**Hand-over after the visit to the cabling wholesaler**

The customer supplies office installers. They want an unshielded Cat6A keystone jack: an RJ45 socket that snaps into a wall plate or patch panel, with the wires punched down at right angles to the plug. Volume is 2,000,000 a year.

**Fits and mates with**
- Panel 1.5 mm thick, latching opening 14.7 x 19.3 mm, keystone face 14.5 x 16 mm. It is fitted from behind.
- Openings stand at 18.5 mm centres. Wall boxes leave 25 mm behind the panel.
- RJ45 plugs to IEC 60603-7, with pairs on 1-2, 3-6, 4-5 and 7-8.
- Solid copper wire, 22 to 24 AWG (0.64 to 0.51 mm), insulation up to 1.2 mm. Installers use an ordinary 110 tool, made for slots at 3.81 mm centres.

**Use**
- The jack lies on a bench, latch side down, and takes blows of up to 150 N. Wire offcuts must not reach the plug contacts.
- A plug goes in with up to 20 N. A latched cord must stand a 50 N pull. Life is 750 matings.
- One finger, at no more than 15 N, frees the jack from behind the panel without a tool.
- Both sides need room for the wiring order. A clip-on wire cover may follow and will need something to hold on to.

**Electrical and environment**
- Cat6A to 500 MHz; near-end crosstalk of at least 54, 46 and 34 dB at 100, 250 and 500 MHz.
- 1.5 A on each contact; Power over Ethernet at up to 57 V.
- -10 to 60 °C indoors. Structural plastics to UL 94 V-0.

**Maker**
A maker of small electrical connectors. Its press tools cannot punch a slot narrower than 0.8 of the metal's thickness.

## Design

**What governs the design**

Three loads set the structure: 150 N down on a wire slot, 50 N forward on a latched plug and 20 N rearward as a plug goes in. Crosstalk sets the circuit. The plug itself couples pair 3-6 into pair 4-5, because 3-6 straddles 4-5, so the jack must cancel that coupling. Below, x runs rearward from the port's face and z up from the nose's underside.

**1. Eight wires within 25 mm of depth**

One row of eight slots at 3.81 mm would reach 36.8 mm behind the panel. Two rows of four reach 21.6 mm, so I use two rows with a channel between them for the pairs. Each pair has neighbouring slots, and a pointed post between them parts its wires.

**2. A board between plug and wires**

Contacts could run straight to the wire terminals as one metal frame. But cancelling needs several capacitors of up to 1.1 pF. Two bars 0.5 square, 0.4 apart in plastic, give roughly 80 pF/m, so 1.1 pF alone takes about 14 mm, and every trim would mean new press tools. Across 0.2 mm of laminate it takes about 6 mm² of copper, which new artwork can trim.

The board is FR4, 1.0 thick; its copper layers are left out of the model. One cancelling stage is not enough: the springs put it about 15 mm from the blades, and 30 mm out and back at 2 x 10⁸ m/s is 27 degrees at 500 MHz. Equal and opposite signals would still leave nearly half. The first stage therefore overcorrects, and a second, about 10 mm further on, acts in the plug's sense.

**3. Contacts that flex with the plug**

The springs are hairpins of spring-temper phosphor bronze, 0.5 thick and 0.48 wide, at 1.02 pitch. Their arms rise rearward at 21.5 degrees, and their tips stay in comb slots 0.58 wide, so neighbours cannot touch. The loop widens to 0.65, where the moment is greatest. At 2 N and about 6 mm of lever, 12 N·mm on 0.027 mm³ is 440 MPa before the effect of curvature; at 0.48 wide it would be 600 MPa.

Tails alternate between two rows 1.85 apart. In one row, the 0.8 holes would leave only 0.22 of board between them.

A PBT-GF30 bar is moulded over the knees. Moulding the springs into the housing would save a piece, but would expose its ABS to solder heat.

**4. A wire joint without stripping**

Each wire goes into a tinned phosphor bronze fork. Its slot must be narrower than 0.51 copper; 0.4 in 0.5 stock is exactly the press tool's limit. The thickest wire spreads each tine by 0.12. The heads have about 0.08 of room in the block's groove, which then backs them.

The block is PC, for toughness. Its slots are 0.7 wide, so they grip the insulation, and flare at both ends to lead the wire in.

**5. Carrying the punch to the bench**

The block stands on the board, and the board on two level shelves in the housing. Below them are a foot and two runners. The hook touches the bench first, but the runners land after it has risen 1.8, about when the arm's front end has used up its 2.15 of room. Without them the latch would take the blow.

**6. Holding in the panel**

The housing is ABS. Flanges behind the panel take the cord's pull; a fixed lug above and a latch hook below take the plug's push. The gap for the panel is 1.7.

The latch is part of the housing, 1.3 to 1.7 thick, with about 16.8 from root to hook. At 1.8 of travel its strain is about 1.5 x 1.7 x 1.8 / 16.8² = 1.6 percent. A 10 mm arm would see 4.6 percent.

The runners stand 0.3 above the opening's lower edge. A downward load can therefore take only 0.3 of the lug's 1.0 overlap.

**7. Closing the jack without screws**

The block slides in from behind with the board. Toes under a roof inside the nose and tenons in the tray hold it down; two barbs snap into windows. Slits free the tray walls as snap arms. Passing the barbs bends them 0.65 over about 10.5, roughly 1 percent strain.

A shutter on the block closes the plug tab's channel against offcuts. Recesses in the middle posts can hold a later cover.

**Making**

- Housing: injection moulded along the plug axis, with a slide at each side for windows, slits and notches. Draft is 0.5 degrees.
- Terminal block: injection moulded along the posts, cored from below, with side slides for barbs, tenons and recesses.
- Springs: stamped strip, nickel and gold plated, with thick gold only on the last 4 mm of the arm. Inner bends are two thicknesses. Short and long springs come on separate strips at 2.04 pitch and interleave in the carrier's mould; on one strip at 1.02 the slots between the loops would be 0.37, under the press tool's 0.4.
- Carrier: insert moulded before the spring loops are formed.
- Forks: progressive stamping, then tinning.
- Board: etched, pressed together in layers, drilled, plated, masked and routed in panels.
- Labels: die-cut PET film, 0.1 thick.

Resin, metal strip, laminate and film are bought as stock. No finished components are needed.

**Assembly**

1. Mould the carrier over the eight springs and form their loops.
2. Set this frame on the board, with its tails in their holes.
3. Press in eight forks. Their tails are 0.07 tight across the corners, so they stand upright.
4. Solder all sixteen tails from below.
5. Press the block over the forks; a flared trench for each row finds their tips.
6. Slide the unit into the housing until the barbs lock.
7. Apply both labels.
8. Test continuity and wire map on every jack, and crosstalk on samples.

**Check against the brief**

- Panel and face: met. The nose is 14.59 wide at the flanges and 19.0 high over pad and runners in the 14.7 x 19.3 opening, and the 1.7 gap takes the 1.5 panel.
- Depth of 25 and centres of 18.5: met, at 21.6 and 16.8 over the labels.
- RJ45 port: drawn 11.9 x 6.8 at its back wall and slightly wider at the mouth; to be checked with the gauges of IEC 60603-7.
- 750 matings: to be tested. Contact force is estimated at 1 to 2 N, but a low crimp in a jack at the bottom of its own scatter may get only 0.55 N. A high crimp forced onto the port's floor may raise the loop to 720 MPa. Before release the preload and the loop have to be redrawn to suit both.
- Cord pull of 50 N: not shown yet. Two shoulders of 1.12 x 1.1 bear 50 / 2.46 = 20 MPa if the plug's tab covers them fully, about half of ABS's yield; partial cover and 60 °C are still to be worked out.
- Plug push of 20 N: met by calculation, about 1 MPa over 21 mm² of lug and hook. The hook's share of 8 N also bends the arm with about 4 MPa; ABS yields at about 40.
- Punching at 150 N: to be tested. One slot floor has about 2.1 mm², so it could see 70 MPa, close to what PC bears. The floors must be enlarged, or the tool stopped by the posts.
- 110 tool: met for spacing, with slots at 3.81.
- Wire range: to be tested at both ends, and with 1.2 insulation in the 0.7 slots. Joint force is estimated at 10 N on 24 AWG and 27 N on 22 AWG.
- Finger release under 15 N: to be tested. Pressed at the hook, the arm needs 2300 x 8 x 1.6³ x 1.5 / (4 x 16.8³) = 6 N. A finger reaches it only behind the panel; 5 mm back it needs about 15 N, which leaves no margin, so the arm needs thinning.
- Offcuts: the shutter closes the tab's channel; to be tested with real clippings.
- Cat6A: missed as yet. With central test plugs the least estimated near-end margin is 0.7 dB, smaller than the estimate's error; with the extreme ones the jack may fall up to 0.4 dB short of 54 and 34. Return loss and far-end crosstalk are as tight. Before release, the copper of both stages has still to be redrawn, with the plates' areas and places worked out anew, until the extreme plugs hold 54 and 34 too. The new copper is then to be tested, and its plates trimmed, on first articles and for each new laminate before the jack is marked Cat6A.
- 1.5 A: to be tested. A spring has about 9 milliohms, so it makes 1.5² x 0.009 = 0.02 W; the whole path needs a temperature test.
- 57 V: to be tested. Spring loops are 0.37 apart.
- -10 to 60 °C: to be tested, above all the latch when cold.
- V-0: specified for the ABS, PC and PBT; each grade's rating at the thinnest walls is to be confirmed.
- Wiring order: met for space, 16.4 x 7.1 a side, enough for four fields at the slots' 3.81. The labels start at x = 14.9; from 11.7 their lower front corners would overhang the sloping underside by about 0.6 and could lift.
- Wire cover: recesses provided; the cover is still to be designed.
- Volume of 2,000,000 a year: not shown; mould cavities and cycle times have yet to be planned.

Two further points stay open. A six-position phone plug overbends springs 1 and 8; they need more travel, unless the buyer, who has yet to be asked, rules such plugs out. The short gold zone needs a mask that is charged by the piece; this is not costed.

design.py (build123d, millimetres) builds the pieces and their assembly, and ends with product, the parts list, where each made piece names the folder of its shop programs. Its other words: bodies: what moves as one, the first standing still; joins: how the copies of a body hold; flexible: thin and springy; order: each copy with the way it comes from, and how far; show: about six seconds of the product at work; stands: false if it is held, hung or bolted down; mounted: what a wall, door or bench holds; limbs: a latch, tab or flap that bends as part of its piece; yearly: how many are made in a year; spec: the ratings, loads, sizes and flows of such a product; tools: tool points with their payload.

FILE: design.py
"""Unshielded Cat6A keystone jack, 90 degree punch-down. x runs from the port's face to the rear, z up from the nose's underside."""
from math import asin, atan2, cos, degrees, hypot, radians, tan

from build123d import *


DRAFT = 0.5
LEAN = tan(radians(DRAFT))
PLAY, ROOM = 0.1, 0.3  # clearances: between two mouldings, and where several sizes add up

# Housing: keystone face 14.5 x 16, for a latching opening of 14.7 x 19.3 in a panel 1.5 thick
NOSE_W, NOSE_H, NOSE_L = 14.5, 16, 12.3
WIDTH, FLANGE_X, FLANGE_TOP, FLANGE_R = 16.6, 9.8, 15.9, 0.6
CATCH_X = 8.1  # lug and hook bear on the panel here
LUG_X, LUG_W, LUG_TOP, LUG_LAND = 6, 9.4, 17.2, 0.6
PAD_W, PAD_TOP = 10.8, 16.2
DIMPLE_X, DIMPLE, DIMPLE_DEPTH = 10.8, 1.7, 0.2
TRAY_X, KEEL_X, KEEL_Z = 29.9, 17, -1.8
HOOK_X, HOOK_Z, HOOK_W = 5.3, -4.6, 9.8
RUNNER_X, RUNNER_Y, RUNNER_Z, RUNNER_LAND = 8.3, 5.1, -2.8, 0.5  # two ribs stand on the opening's lower edge, so that the lug stays hooked
ARM_Z, WING_Z, ARM_W, ARM_T, ROOT_X, ROOT_T, ROOT_GAP = -3.4, -3, 8.2, 1.25, 25, 1.65, 0.8  # latch arm and its root
LATCH_SWING = 5.8  # degrees: 1.7 at the hook, of which 1.5 free it from the panel
WALL, TRAY_W, TRAY_TOP, FLOOR_Z, FLOOR_T = 1, 14.5, 5.3, 0.45, 1.2  # inside of the tray
BELLY_Z = FLOOR_Z - FLOOR_T
SHELF_W, FOOT_W = 12.5, 13.6  # between the shelves that carry the board, and over the foot below them
SLIT_X, SLIT_H = 17.5, 0.7  # frees the upper side walls as snap arms
BARB_X, BARB_L, BARB_Z, BARB_H, BARB_Y = 28, 2.4, 3.15, 1, 7.9
TENON_X, TENON_Y, TENON_Z, TENON_H = 28.9, 7.2, -0.75, 1

# Port: RJ45 to IEC 60603-7, 11.9 x 6.8 with latch slots of 6.3 and 4.06, contacts at 1.02
PORT_W, PORT_H, PORT_Z, PORT_DEPTH = 11.9, 6.8, 5.5, 8.5
KEY_W, KEY_H, TAB_W, TAB_H, KEY_X = 6.3, 1.5, 4.06, 2.6, 2.4
PITCH = 1.02
PIN_Y = {pin: (pin - 4.5) * PITCH for pin in range(1, 9)}
FRONT_T, STOP_T, WELL_W, WELL_Z, BAY_W, BAY_TOP = 1.1, 1.8, 8.3, 0.85, 11.8, 4.5
COMB_X, COMB_Z, COMB_SLOT, COMB_MOUTH = 9.5, 5.85, 0.58, 0.7  # the teeth reach below the springs' lowest travel
CORE_X, CORE_W = 1.5, 1.6

# Terminal block: 110 punch-down slots at 3.81 for 22 to 24 AWG
BLOCK_X0, CROSS_X, REAR_X, BLOCK_X1 = NOSE_L + PLAY, 14.2, TRAY_X + PLAY, 31.4
ROW_IN, ROW_OUT, ROW_Y = 3.45, 7.1, 5.2
CHANNEL_Z, LEDGE_Z, SKIRT_Z, EDGE_R = 5.5, 6.7, -1.2, 0.3
SLOT_PITCH, SLOT_W, SLOT_Z = 3.81, 0.7, 7.3
SLOT_X = [16.8 + i * SLOT_PITCH for i in range(4)]
EAVE_Z, POST_Z, PEAK_Z, RIDGE_W, POINT_W = 12.3, 13, 14.5, 1, 0.3
BEVEL, FLARE, FLARE_ANGLE, THROAT_Z, FLARE_Z = 0.3, 0.45, 20, 10.5, 11.7
MIDDLE_X, RECESS_W, RECESS_DEPTH = sum(SLOT_X) / len(SLOT_X), 1.5, 0.6
GROOVE_L, GROOVE_W = 2.7, 0.6
TRENCH_W, VAULT_Z, TOE_X, CHEEK_Y, SOFFIT_Z = 1, 4.3, 10.8, 6.95, TRAY_TOP + ROOM / 2  # underside
SHUTTER_X, SHUTTER_Z, SHUTTER_TOP = 11.2, 11.9, 14.8
ROW_PINS = {-1: (1, 2, 5, 4), 1: (7, 8, 3, 6)}  # front to rear
FORK_AT = {pin: (x, side * ROW_Y) for side, pins in ROW_PINS.items() for pin, x in zip(pins, SLOT_X)}

# Board and carrier
BOARD_Z, BOARD_T, BOARD_W, TONGUE_X, TONGUE_W, BOARD_R = 1.3, 1, 13.9, 4.9, 11.4, 0.5
DECK_Z = BOARD_Z + BOARD_T
SPRING_HOLE, FORK_HOLE = 0.8, 1
CARRIER_X, CARRIER_L, CARRIER_W, CARRIER_H = 5.5, 4.1, 11.55, 2.05

# Insulation displacement fork
FORK_T, FORK_SLOT, MOUTH_Z, MOUTH_W, FORK_TOP = 0.5, 0.4, 10.3, 1.4, 11.3
FORK_W, WAIST_W, HEAD_W, TIPS_W, HEAD_Z = 3.1, 1.9, 2.6, 2.2, 10.5  # tines of even strength, whose heads the groove backs
EYE_D, EYE_Z, WINDOW_Z = 0.8, 4.2, 7  # a teardrop under the slot
TAIL_W, TAIL_OUT = 0.95, 0.5  # the tail's corners are 0.07 tight in the plated hole, which holds the fork upright for soldering

# Contact springs
SPRING_T, SPRING_W, BEND_R, ARM_L, SLOPE, SPRING_OUT = 0.5, 0.48, 1, 7.5, 21.5, 0.2
LOOP_X, LOOP_Z, LOOP_W, WIDE_X, NARROW_X = 2.75, 3.3, 0.65, 3.4, 4  # wider round the loop, where the moment is greatest
PRELOAD, STROKE = 1, 7.5  # degrees by which the comb's roof, and then the lowest blade of a latched plug, press each arm down
SHORT_X, LONG_X = 6.7, 8.55
SPRING_AT = {pin: (SHORT_X if pin % 2 else LONG_X, y) for pin, y in PIN_Y.items()}
BEND_MID, BEND_OUT = BEND_R + SPRING_T / 2, BEND_R + SPRING_T

# Wiring label, its print left off
LABEL_X, LABEL_Z, LABEL_L, LABEL_H, LABEL_T, LABEL_R = 23.1, 2.3, 16.4, 7.1, 0.1, 0.6  # starts where the sloping underside has cleared its lower edge


def spring_leg(tail_x):
    """The length of a spring's leg, and the angle at which it falls from the knee on the board to the loop."""
    run, rise = tail_x - BEND_MID - LOOP_X, DECK_Z - LOOP_Z
    tilt = asin(2 * BEND_MID / hypot(run, rise))
    return hypot(run, rise) * cos(tilt), degrees(atan2(rise, run) + tilt)


def arm_top(x):
    """Height of a spring's upper face at x, which the roof of its comb slot follows."""
    return LOOP_Z + BEND_OUT / cos(radians(SLOPE)) + (x - LOOP_X) * tan(radians(SLOPE))


def band(width, z0, z1):
    """A centred rectangle from z0 to z1, in the open sketch."""
    with Locations((0, (z0 + z1) / 2)):
        Rectangle(width, z1 - z0)


def drafted(x0, x1, width, z0, z1, mode=Mode.SUBTRACT):
    """A prism along x that has this section at x0 and narrows toward x1."""
    with BuildSketch() as section:
        band(width, z0, z1)
    prism = extrude(section.sketch, abs(x1 - x0), taper=DRAFT, mode=Mode.PRIVATE)
    add(Plane((x0, 0, 0), (0, x1 - x0, 0), (x1 - x0, 0, 0)) * prism, mode=mode)


def make_port():
    """The room for the plug, nominal at its back wall, with the stepped notch for its tab."""
    grow, roof = LEAN * PORT_DEPTH, PORT_Z + PORT_H
    with BuildPart() as port:
        drafted(0, PORT_DEPTH, PORT_W + 2 * grow, PORT_Z - grow, roof + grow, Mode.ADD)
        with BuildSketch(Plane.YZ):
            band(KEY_W, PORT_Z + 1, roof + KEY_H)
            band(TAB_W, PORT_Z + 1, roof + TAB_H)
        extrude(amount=KEY_X)
    return port.part


def make_latch():
    """The cantilever with its ramped hook, narrowed behind and above the hook to pass between the runners."""
    with BuildPart() as latch:
        with BuildSketch(Plane.XZ):
            with BuildLine():
                arm = Polyline((CATCH_X - LUG_LAND, HOOK_Z), (CATCH_X, HOOK_Z), (CATCH_X, ARM_Z), (TRAY_X, BELLY_Z - ROOT_GAP - ROOT_T),
                               (TRAY_X, BELLY_Z), (ROOT_X, BELLY_Z), (ROOT_X, BELLY_Z - ROOT_GAP / 2))
                root = JernArc(arm @ 1, (0, -1), ROOT_GAP / 2, -90)
                back = Polyline(root @ 1, (HOOK_X, ARM_Z + ARM_T), (HOOK_X, ARM_Z + ARM_T - EDGE_R))
                SagittaArc(back @ 1, arm @ 0, -EDGE_R / 2)
            make_face()
        extrude(amount=HOOK_W / 2, both=True)
        for x, z in ((HOOK_X, WING_Z), (CATCH_X, HOOK_Z)):
            with BuildSketch(Plane.XY.offset(z)):
                Polygon((x, ARM_W / 2 - LEAN * (ROOT_X - x)), (ROOT_X, ARM_W / 2), (ROOT_X, HOOK_W), (x, HOOK_W), align=None)
                mirror(about=Plane.XZ)
            extrude(amount=-z, dir=(0, 0, 1), mode=Mode.SUBTRACT)
    return latch.part


def make_housing():
    grow = LEAN * (NOSE_L - FLANGE_X / 2)
    port, latch = make_port(), make_latch()
    with BuildPart() as housing:
        # Flanges and tray
        with BuildSketch(Plane.XZ) as side:
            Polygon((FLANGE_X, 0), (KEEL_X, KEEL_Z), (TRAY_X, KEEL_Z), (TRAY_X, TRAY_TOP),
                    (NOSE_L, TRAY_TOP), (NOSE_L, FLANGE_TOP), (FLANGE_X, FLANGE_TOP), align=None)
            fillet(side.vertices().group_by(Axis.Y)[-1].sort_by(Axis.X)[0], FLANGE_R)
        extrude(amount=WIDTH / 2, both=True)
        with BuildSketch(Plane.XY.offset(BOARD_Z)):  # level shelves, on which the board bears under the punch tool
            front = TRAY_W / 2 - LEAN * (TRAY_X - NOSE_L)
            Polygon((NOSE_L, -front), (TRAY_X, -TRAY_W / 2), (TRAY_X, TRAY_W / 2), (NOSE_L, front), align=None)
        extrude(amount=TRAY_TOP, mode=Mode.SUBTRACT)
        drafted(TRAY_X, NOSE_L, SHELF_W, FLOOR_Z, TRAY_TOP)
        drafted(FLANGE_X, ROOT_X, TRAY_W, HOOK_Z, BELLY_Z + LEAN * (ROOT_X - FLANGE_X))  # room for the latch, up to a cross beam
        # Nose, nominal halfway to the flanges, with its pad, gate dimple and fixed lug
        drafted(NOSE_L, 0, NOSE_W + 2 * grow, -grow, NOSE_H + grow, Mode.ADD)
        with Locations((CATCH_X, 0, PAD_TOP)):
            Box(NOSE_L - CATCH_X, PAD_W, WALL, align=(Align.MIN, Align.CENTER, Align.MAX))
        with BuildSketch(Plane.XY.offset(PAD_TOP)), Locations((DIMPLE_X, 0)):
            RectangleRounded(DIMPLE, DIMPLE, EDGE_R)
        extrude(amount=-DIMPLE_DEPTH, taper=45, mode=Mode.SUBTRACT)
        with BuildSketch(Plane.XZ):
            Polygon((LUG_X, NOSE_H), (CATCH_X, NOSE_H), (CATCH_X, LUG_TOP), (CATCH_X - LUG_LAND, LUG_TOP), align=None)
        extrude(amount=LUG_W / 2, both=True)
        with BuildSketch(Plane.YZ.offset(CATCH_X)):
            Polygon((LUG_W / 2, PAD_TOP), (LUG_W / 2, LUG_TOP), (LUG_W / 2 - BEVEL, LUG_TOP), align=None)
            mirror(about=Plane.YZ)
        extrude(amount=LUG_X - CATCH_X, mode=Mode.SUBTRACT)
        # Latch, and a runner on each side of it; runners and foot take the punch tool's blow on a bench
        add(latch)
        with BuildSketch(Plane.XY.offset(RUNNER_Z)):
            spread = LEAN * (ROOT_X - RUNNER_X)
            Polygon((RUNNER_X, RUNNER_Y), (ROOT_X, RUNNER_Y - spread), (ROOT_X, RUNNER_Y + WALL + spread), (RUNNER_X, RUNNER_Y + WALL), align=None)
            mirror(about=Plane.XZ)
        extrude(amount=PLAY - RUNNER_Z, dir=(0, 0, 1))
        with BuildSketch(Plane.YZ.offset(RUNNER_X)):
            Polygon((RUNNER_Y + RUNNER_LAND, RUNNER_Z), (RUNNER_Y + WALL + ROOM, RUNNER_Z), (RUNNER_Y + WALL + ROOM, KEEL_Z), align=None)
            mirror(about=Plane.YZ)
        extrude(amount=ROOT_X - RUNNER_X, mode=Mode.SUBTRACT)
        with Locations((ROOT_X, 0, BELLY_Z)):  # the root widens to a foot under the shelves
            Box(TRAY_X - ROOT_X, FOOT_W, ROOT_GAP + ROOT_T, align=(Align.MIN, Align.CENTER, Align.MAX))
        # Port; from the rear: room for the plug's tab, board bay, spring well and comb
        add(port, mode=Mode.SUBTRACT)
        drafted(NOSE_L, KEY_X, KEY_W + 2 * LEAN * (NOSE_L - KEY_X), arm_top(COMB_X) + FLOOR_T, PORT_Z + PORT_H + TAB_H + LEAN * (NOSE_L - KEY_X))
        drafted(NOSE_L, PORT_DEPTH + STOP_T, PORT_W, PORT_Z, PORT_Z + PORT_H)
        drafted(NOSE_L, COMB_X, WELL_W, PORT_Z, arm_top(COMB_X) + FLOOR_T + ROOM)
        drafted(NOSE_L, FRONT_T, BAY_W, BOARD_Z - LEAN * (NOSE_L - TONGUE_X), BAY_TOP)
        drafted(NOSE_L, FRONT_T, WELL_W, WELL_Z, COMB_Z)
        with BuildSketch(*[Plane.XZ.offset(y) for y in PIN_Y.values()]):
            Polygon((PORT_DEPTH, PORT_Z), (COMB_X, PORT_Z), (COMB_X, arm_top(COMB_X)), (PORT_DEPTH, arm_top(PORT_DEPTH)), align=None)
        extrude(amount=COMB_SLOT / 2, both=True, mode=Mode.SUBTRACT)
        with BuildSketch(Plane.YZ.offset(PORT_DEPTH)):  # the teeth rise with the springs, and taper to lead them in
            band(len(PIN_Y) * PITCH, COMB_Z - WALL, COMB_Z)
            with Locations(*[(y, COMB_Z) for y in PIN_Y.values()]):
                Trapezoid(COMB_MOUTH, BEVEL, degrees(atan2(2 * BEVEL, COMB_MOUTH - COMB_SLOT)), align=(Align.CENTER, Align.MIN))
        extrude(amount=(COMB_X - PORT_DEPTH) / cos(radians(SLOPE)), dir=(1, 0, tan(radians(SLOPE))), mode=Mode.SUBTRACT)
        # Cores that keep the upper corners of the nose from sinking
        with GridLocations(0, PORT_W - CORE_W, 1, 2):
            drafted(NOSE_L, CORE_X, CORE_W, PORT_Z + PORT_H + FLOOR_T, PORT_Z + PORT_H + TAB_H)
        # Snap arms: a slit under each side wall and a window for the block's barb; below them, a notch for its tenon
        with BuildSketch(Plane.XZ.offset(-WIDTH / 2)):
            with Locations((TRAY_X, BOARD_Z + SLIT_H / 2)):
                SlotOverall(2 * (TRAY_X - SLIT_X), SLIT_H)
            with Locations((BARB_X - BARB_L / 2, BARB_Z + BARB_H / 2)):
                Rectangle(BARB_L + 2 * PLAY, BARB_H + ROOM)
        extrude(amount=WIDTH, mode=Mode.SUBTRACT)
        with Locations(*[(TRAY_X, side * WIDTH / 2, TENON_Z + TENON_H / 2) for side in (-1, 1)]):
            Box(2 * (TRAY_X - TENON_X + 2 * PLAY), WIDTH - 2 * TENON_Y + 2 * ROOM, TENON_H + 2 * PLAY, mode=Mode.SUBTRACT)
    return housing.part


def make_flare():
    """The lead-in at each end of a wire slot, which has its full width from z = 0 upward."""
    half, high = SLOT_W / 2 + FLARE, PEAK_Z - FLARE_Z
    with BuildPart() as flare:
        with BuildSketch():
            Polygon((half, 0), (0, 3 * half), (-half, 0), (0, -3 * half), align=None)
        extrude(amount=high, taper=DRAFT)
        extrude(flare.faces().sort_by(Axis.Z)[-1], FLARE_Z - THROAT_Z + PLAY, taper=FLARE_ANGLE)
    return Pos(Z=high) * Rot(X=180) * flare.part


def make_groove():
    """Room for a fork's tines, from the ledge upward."""
    with BuildPart() as groove:
        with BuildSketch(Plane.XY.offset(LEDGE_Z)):
            Rectangle(GROOVE_L, GROOVE_W)
        extrude(amount=PEAK_Z - LEDGE_Z, taper=-DRAFT)
    return groove.part


def make_trench():
    """Room for a row of forks under the ledge: a flared mouth finds their tips, and a funnel leads them into the grooves."""
    half, funnel = TRENCH_W / 2, (TRENCH_W - GROOVE_W) / 2
    side = [(half + PLAY + BEVEL, DECK_Z), (half + PLAY / 2, DECK_Z + 2 * BEVEL), (half, LEDGE_Z - funnel), (half - funnel, LEDGE_Z)]
    with BuildPart() as trench:
        with BuildSketch(Plane.YZ):
            Polygon(*side, *[(-y, z) for y, z in reversed(side)], align=None)
        extrude(amount=REAR_X - MIDDLE_X, both=True)
        with BuildSketch(Plane.XY.offset(DECK_Z)):
            Rectangle(2 * (REAR_X - MIDDLE_X), WIDTH)
        extrude(amount=LEDGE_Z - DECK_Z, taper=DRAFT, mode=Mode.INTERSECT)
    return trench.part


def skyline():
    """The block seen from the side: flat end posts, four wire slots, two points and the ridge between them."""
    foot, mouth = SLOT_W / 2, SLOT_W / 2 + LEAN * (EAVE_Z - SLOT_Z)
    points = [(BLOCK_X0, DECK_Z), (BLOCK_X0 + LEAN * (POST_Z - DECK_Z), POST_Z), (SLOT_X[0] - foot - FLARE, POST_Z)]
    for x, crest in zip(SLOT_X, (POINT_W, RIDGE_W, POINT_W, None)):
        points += [(x - mouth, EAVE_Z), (x - foot, SLOT_Z), (x + foot, SLOT_Z), (x + mouth, EAVE_Z)]
        if crest:
            points += [(x + (SLOT_PITCH - crest) / 2, PEAK_Z), (x + (SLOT_PITCH + crest) / 2, PEAK_Z)]
    points += [(SLOT_X[-1] + foot + FLARE, POST_Z), (BLOCK_X1 - BEVEL, POST_Z), (BLOCK_X1 - LEAN * (EAVE_Z - SOFFIT_Z), EAVE_Z), (BLOCK_X1, SOFFIT_Z)]
    return points + [(BLOCK_X1 - LEAN * (SOFFIT_Z - SKIRT_Z), SKIRT_Z), (REAR_X + LEAN * (DECK_Z - SKIRT_Z), SKIRT_Z), (REAR_X, DECK_Z)]

def make_terminal_block():
    flare, groove, trench = make_flare(), make_groove(), make_trench()
    inner, outer = ROW_IN + LEAN * (PEAK_Z - CHANNEL_Z), ROW_OUT - LEAN * (EAVE_Z - LEDGE_Z)
    recess_y = ROW_OUT - RECESS_DEPTH
    with BuildPart() as block:
        # Far half: cheek inside the tray, ledge over its wall, one row, the channel floor; then the rear and cross walls
        with BuildSketch(Plane.YZ.offset(BLOCK_X0)) as section:
            Polygon((0, DECK_Z), (CHEEK_Y, DECK_Z), (CHEEK_Y, SOFFIT_Z), (WIDTH / 2, SOFFIT_Z), (WIDTH / 2, LEDGE_Z), (ROW_OUT, LEDGE_Z), (outer, EAVE_Z),
                    (outer - BEVEL, POST_Z), (recess_y, PEAK_Z), (inner, PEAK_Z), (ROW_IN, CHANNEL_Z), (0, CHANNEL_Z), align=None)
            fillet([v for v in section.vertices() if v.X > PLAY and (SOFFIT_Z + CHANNEL_Z) / 2 < v.Y < SLOT_Z], EDGE_R)
        extrude(amount=BLOCK_X1 - BLOCK_X0)
        with Locations((REAR_X, 0, SKIRT_Z)):
            Box(BLOCK_X1 - REAR_X, WIDTH / 2, SOFFIT_Z - SKIRT_Z, align=Align.MIN)
        with BuildSketch(Plane.XZ):
            Polygon((BLOCK_X0, CHANNEL_Z), (CROSS_X + LEAN * (POST_Z - CHANNEL_Z), CHANNEL_Z), (CROSS_X, POST_Z), (BLOCK_X0, POST_Z), align=None)
        extrude(amount=-ROW_Y)
        # Posts and slots
        with BuildSketch(Plane.XZ) as side:
            Polygon(*reversed(skyline()), align=None)
            fillet(side.vertices().filter_by_position(Axis.Y, SLOT_Z - PLAY, SLOT_Z + PLAY), EDGE_R)
        extrude(amount=-WIDTH / 2, mode=Mode.INTERSECT)
        for x in (MIDDLE_X - SLOT_PITCH, MIDDLE_X + SLOT_PITCH):
            with BuildSketch(Plane.YZ.offset(x)):
                Polygon((ROW_IN, EAVE_Z), (ROW_IN + BEVEL, PEAK_Z), (ROW_OUT, EAVE_Z + 2 * PLAY), (ROW_OUT, PEAK_Z + 1), (ROW_IN, PEAK_Z + 1), align=None)
            extrude(amount=SLOT_PITCH / 2, both=True, mode=Mode.SUBTRACT)
        with Locations(*[(x, y, FLARE_Z) for x in SLOT_X for y in (ROW_IN, ROW_OUT)]):
            add(flare, mode=Mode.SUBTRACT)
        with Locations(*[(x, ROW_Y) for x in SLOT_X]):
            add(groove, mode=Mode.SUBTRACT)
        with Locations((MIDDLE_X, ROW_Y)):
            add(trench, mode=Mode.SUBTRACT)
        # Catch for a wire cap: a recess under a ramp
        with BuildSketch(Plane.YZ.offset(MIDDLE_X)):
            Polygon((recess_y, LEDGE_Z), (WIDTH / 2, LEDGE_Z), (WIDTH / 2, PEAK_Z), (recess_y, PEAK_Z), (outer, THROAT_Z), (recess_y, THROAT_Z), align=None)
        extrude(amount=RECESS_W / 2, both=True, mode=Mode.SUBTRACT)
        # A toe in the nose and a tenon in the tray hold the block down, a barb keeps it from sliding out
        for x0, x1, y0, y1, z0, z1 in ((TOE_X, CROSS_X, WELL_W / 2, TONGUE_W / 2, DECK_Z, BAY_TOP - 2 * PLAY), (TENON_X, REAR_X + ROOM, TENON_Y, WIDTH / 2, TENON_Z, TENON_Z + TENON_H)):
            with BuildSketch(Plane.XZ.offset(-y1)):
                Polygon((x0, z0), (x1, z0), (x1, z1), (x0 + BEVEL, z1), (x0, z1 - BEVEL), align=None)
            extrude(amount=y1 - y0)
        with BuildSketch(Plane.XY.offset(BARB_Z)):
            Polygon((BARB_X - BARB_L, CHEEK_Y), (BARB_X, CHEEK_Y), (BARB_X, BARB_Y), (BARB_X - EDGE_R, BARB_Y), align=None)
        extrude(amount=BARB_H)
        mirror(about=Plane.XZ)
        # A shutter fills the channel of the plug's tab, so that no wire ends fall onto the springs
        with BuildSketch(Plane.XZ):
            Polygon((BLOCK_X0, VAULT_Z), (NOSE_L + WALL, VAULT_Z), (NOSE_L + WALL, POST_Z), (NOSE_L, POST_Z), (NOSE_L, SHUTTER_TOP),
                    (SHUTTER_X + BEVEL, SHUTTER_TOP), (SHUTTER_X, SHUTTER_TOP - BEVEL), (SHUTTER_X, SHUTTER_Z), (NOSE_L, SHUTTER_Z), align=None)
        extrude(amount=KEY_W / 2 - PLAY, both=True)
        # Vault under the channel floor
        with BuildSketch(Plane.XY.offset(DECK_Z)), Locations((BLOCK_X0, 0)):
            Rectangle(REAR_X - BLOCK_X0, 2 * ROW_IN, align=(Align.MIN, Align.CENTER))
        extrude(amount=VAULT_Z - DECK_Z, mode=Mode.SUBTRACT)
    return block.part

def make_board():
    with BuildPart() as board:
        with BuildSketch() as outline:
            for x, width in ((TONGUE_X, TONGUE_W), (NOSE_L + ROOM, BOARD_W)):
                with Locations((x, 0)):
                    Rectangle(REAR_X - ROOM - x, width, align=(Align.MIN, Align.CENTER))
            fillet(outline.vertices(), BOARD_R)
            for places, d in ((SPRING_AT.values(), SPRING_HOLE), (FORK_AT.values(), FORK_HOLE)):
                with Locations(*places):
                    Circle(d / 2, mode=Mode.SUBTRACT)
        extrude(amount=BOARD_T)
    return board.part


def make_spring(tail_x):
    """A hairpin contact: tail through the board, knee in the carrier, leg, loop, and the arm that meets the plug."""
    leg_l, dip = spring_leg(tail_x)
    with BuildPart() as spring:
        with BuildSketch(Plane.XZ):
            with BuildLine():
                tail = Line((tail_x, BOARD_Z - SPRING_OUT), (tail_x, DECK_Z))
                knee = JernArc(tail @ 1, tail % 1, BEND_MID, 90 + dip)
                leg = PolarLine(knee @ 1, leg_l, 180 + dip)
                loop = JernArc(leg @ 1, leg % 1, BEND_MID, SLOPE - dip - 180)
                PolarLine(loop @ 1, ARM_L, SLOPE)
            trace(line_width=SPRING_T)
        extrude(amount=LOOP_W / 2, both=True)
        with BuildSketch():
            edge = [(NOSE_L, SPRING_W / 2), (NARROW_X, SPRING_W / 2), (WIDE_X, LOOP_W / 2), (0, LOOP_W / 2)]
            Polygon(*edge, *[(x, -y) for x, y in reversed(edge)], align=None)
        extrude(amount=NOSE_H, mode=Mode.INTERSECT)
    return spring.part


def make_short_spring():
    return make_spring(SHORT_X)


def make_long_spring():
    return make_spring(LONG_X)


def make_spring_carrier():
    """A bar moulded over the knees of all eight springs; it fits the bay, and so lines them up with the comb."""
    springs = [Pos(Y=y) * make_spring(x) for x, y in SPRING_AT.values()]
    with BuildPart() as carrier:
        with BuildSketch(Plane.XY.offset(DECK_Z)) as plan:
            with Locations((CARRIER_X, 0)):
                Rectangle(CARRIER_L, CARRIER_W, align=(Align.MIN, Align.CENTER))
            chamfer(plan.vertices().group_by(Axis.X)[0], 2 * BEVEL)
        extrude(amount=CARRIER_H)
        add(springs, mode=Mode.SUBTRACT)
    return carrier.part


def fork_edge():
    """The outer edge of a fork from the point of its tail to the tip of a tine, its shoulder on y = 0."""
    point = BOARD_Z - TAIL_OUT
    edge = [(TAIL_W / 4, point), (TAIL_W / 2, BOARD_Z), (TAIL_W / 2, DECK_Z), (FORK_W / 2, DECK_Z), (FORK_W / 2, EYE_Z),
            (WAIST_W / 2, LEDGE_Z), (HEAD_W / 2, HEAD_Z), (TIPS_W / 2, FORK_TOP)]
    return [(x, z - DECK_Z) for x, z in edge]


def fork_slot():
    """The inner edge of a tine from the mouth down to the eye."""
    return [(x / 2, z - DECK_Z) for x, z in ((MOUTH_W, FORK_TOP), (FORK_SLOT, MOUTH_Z), (FORK_SLOT, WINDOW_Z), (EYE_D, EYE_Z))]


def make_fork():
    half = fork_edge() + fork_slot()
    with BuildPart() as fork:
        with BuildSketch() as blank:
            Polygon(*half, *[(-x, y) for x, y in reversed(half)], align=None)
            fillet([v for v in blank.vertices() if abs(v.X) > MOUTH_W / 2 + PLAY], FORK_T / 2)
            with Locations((0, EYE_Z - DECK_Z)):
                Circle(EYE_D / 2, mode=Mode.SUBTRACT)
        extrude(amount=FORK_T)
    return fork.part


def make_label():
    with BuildPart() as label:
        with BuildSketch():
            RectangleRounded(LABEL_L, LABEL_H, LABEL_R)
        extrude(amount=LABEL_T)
    return label.part


LIFT = -HOOK_Z  # the hook's tip lies on z = 0

if __name__ == "__main__":
    short, long, fork, label = make_short_spring(), make_long_spring(), make_fork(), make_label()
    assembly = Compound(children=[
        Location((0, 0, LIFT)) * make_housing(),  # Housing-1
        Location((0, 0, LIFT)) * make_terminal_block(),  # Terminal block-1
        Location((0, 0, LIFT + BOARD_Z)) * make_board(),  # Board-1
        Location((0, 0, LIFT)) * make_spring_carrier(),  # Spring carrier-1
        *[Location((0, PIN_Y[pin], LIFT)) * short for pin in PIN_Y if pin % 2],  # Short spring
        *[Location((0, PIN_Y[pin], LIFT)) * long for pin in PIN_Y if not pin % 2],  # Long spring
        *[Location((x, y + FORK_T / 2, LIFT + DECK_Z), (90, 0, 0)) * fork for x, y in FORK_AT.values()],  # Fork
        *[Location((LABEL_X, side * WIDTH / 2, LIFT + LABEL_Z), (-90 * side, 0, 0)) * label for side in (-1, 1)],  # Label
    ])

SPRINGS = {pin: f"{'Short' if pin % 2 else 'Long'} spring-{(pin + 1) // 2}" for pin in PIN_Y}
FORKS = [f"Fork-{n}" for n in range(1, 9)]
product = {
    "name": "Cat6A unshielded punch-down keystone jack",
    "yearly": 2000000,
    "pieces": {
        "Housing": {"folder": "housing", "material": "ABS V0", "finish": "black plastic"},
        "Terminal block": {"folder": "terminal_block", "material": "PC V0", "finish": "white plastic"},
        "Board": {"folder": "board", "material": "FR4", "finish": "green plastic"},  # solder mask
        "Spring carrier": {"folder": "spring_carrier", "material": "PBT-GF30 V0", "finish": "black plastic"},
        # springs and forks are of spring-temper C5210 (CuSn8)
        "Short spring": {"folder": "short_spring", "material": "phosphor bronze", "finish": "gold", "flexible": True},
        "Long spring": {"folder": "long_spring", "material": "phosphor bronze", "finish": "gold", "flexible": True},
        "Fork": {"folder": "fork", "material": "phosphor bronze", "finish": "tin"},
        "Label": {"folder": "label", "material": "PET", "finish": "white plastic"},
    },
    "bodies": {"jack": ["Housing-1"]},
    "joins": [
        *[[contact, "Board-1", "solder"] for contact in [*SPRINGS.values(), *FORKS]],
        *[["Spring carrier-1", spring, "overmould"] for spring in SPRINGS.values()],
        ["Terminal block-1", "Housing-1", "snap"],
        *[[f"Label-{n}", seat, "glue"] for n in (1, 2) for seat in ("Housing-1", "Terminal block-1")],
    ],
    "limbs": [
        {"name": "latch", "of": "Housing-1", "box": [[0, -(HOOK_W + PLAY / 2) / 2, HOOK_Z - 1], [ROOT_X - ROOT_GAP / 2, (HOOK_W + PLAY / 2) / 2, BELLY_Z - ROOT_GAP / 2]],
         "at": [ROOT_X, 0, LIFT + BELLY_Z - ROOT_GAP - ROOT_T / 2], "axis": [0, 1, 0], "range": [0, LATCH_SWING]},
        *[{"name": f"contact {pin}", "of": SPRINGS[pin], "box": [[0, -1, DECK_Z + BEND_OUT + PLAY], [COMB_X, 1, PORT_Z + PORT_H]],
           "at": [LOOP_X - BEND_MID, y, LIFT + DECK_Z + BEND_OUT], "axis": [0, 1, 0], "range": [0, STROKE]} for pin, y in PIN_Y.items()],
    ],
    "order": [
        {"group": "lead frame", "steps": [
            {"put": list(SPRINGS.values())},
            {"put": ["Spring carrier-1"], "from": [0, 0, 1], "travel": 8},
        ]},
        {"group": "insert", "steps": [
            {"put": ["Board-1"]},
            {"put": ["@lead frame"], "from": [0, 0, 1], "travel": 8},
            {"put": FORKS, "from": [0, 0, 1], "travel": 8},
            # the sixteen tails are soldered before the block goes on
            {"put": ["Terminal block-1"], "from": [0, 0, 1], "travel": 15},
        ]},
        {"put": ["Housing-1"]},
        {"put": ["@insert"], "from": [1, 0, 0], "travel": 32},
        {"put": ["Label-1"], "from": [0, -1, 0], "travel": 5},
        {"put": ["Label-2"], "from": [0, 1, 0], "travel": 5},
    ],
    "show": [
        {"move": {"latch": LATCH_SWING}, "seconds": 1.5},
        {"move": {"latch": 0}, "seconds": 1},
        *[{"move": {f"contact {pin}": angle for pin in PIN_Y}, "seconds": 1.5} for angle in (STROKE, 0)],
    ],
    "stands": False,
    "mounted": ["Housing-1"],
    "spec": {
        "mates": [["Housing-1", "keystone jack"], ["Housing-1", "RJ45 jack"]],
        "swap": {"pull": [1, 0, 0], "grip": "Terminal block-1", "release": "latch", "tools": False},  # it first tilts about the lug
        "size": [BLOCK_X1, WIDTH + 2 * LABEL_T, LUG_TOP - HOOK_Z],
        "grams": 6,
        "volts": 57,  # Power over Ethernet passes through; the jack uses none
        "loads": [  # a pull on a latched plug, a wire forced into a fork, and the punch tool's blow on a slot floor
            {"on": "Housing-1", "newtons": 50, "way": [-1, 0, 0], "at": [KEY_X, (KEY_W + TAB_W) / 4, LIFT + PORT_Z + PORT_H + (KEY_H + TAB_H) / 2]},
            {"on": "Fork-1", "newtons": 100, "way": [0, 0, -1], "at": [SLOT_X[0], -ROW_Y, LIFT + EYE_Z - EYE_D / 2]},
            {"on": "Terminal block-1", "newtons": 150, "way": [0, 0, -1], "at": [SLOT_X[0], -(ROW_Y + ROW_OUT) / 2, LIFT + SLOT_Z]},
        ],
        "amps": {"Short spring-1": 1.5, "Long spring-1": 1.5, "Fork-1": 1.5},  # each of the eight paths
    },
}
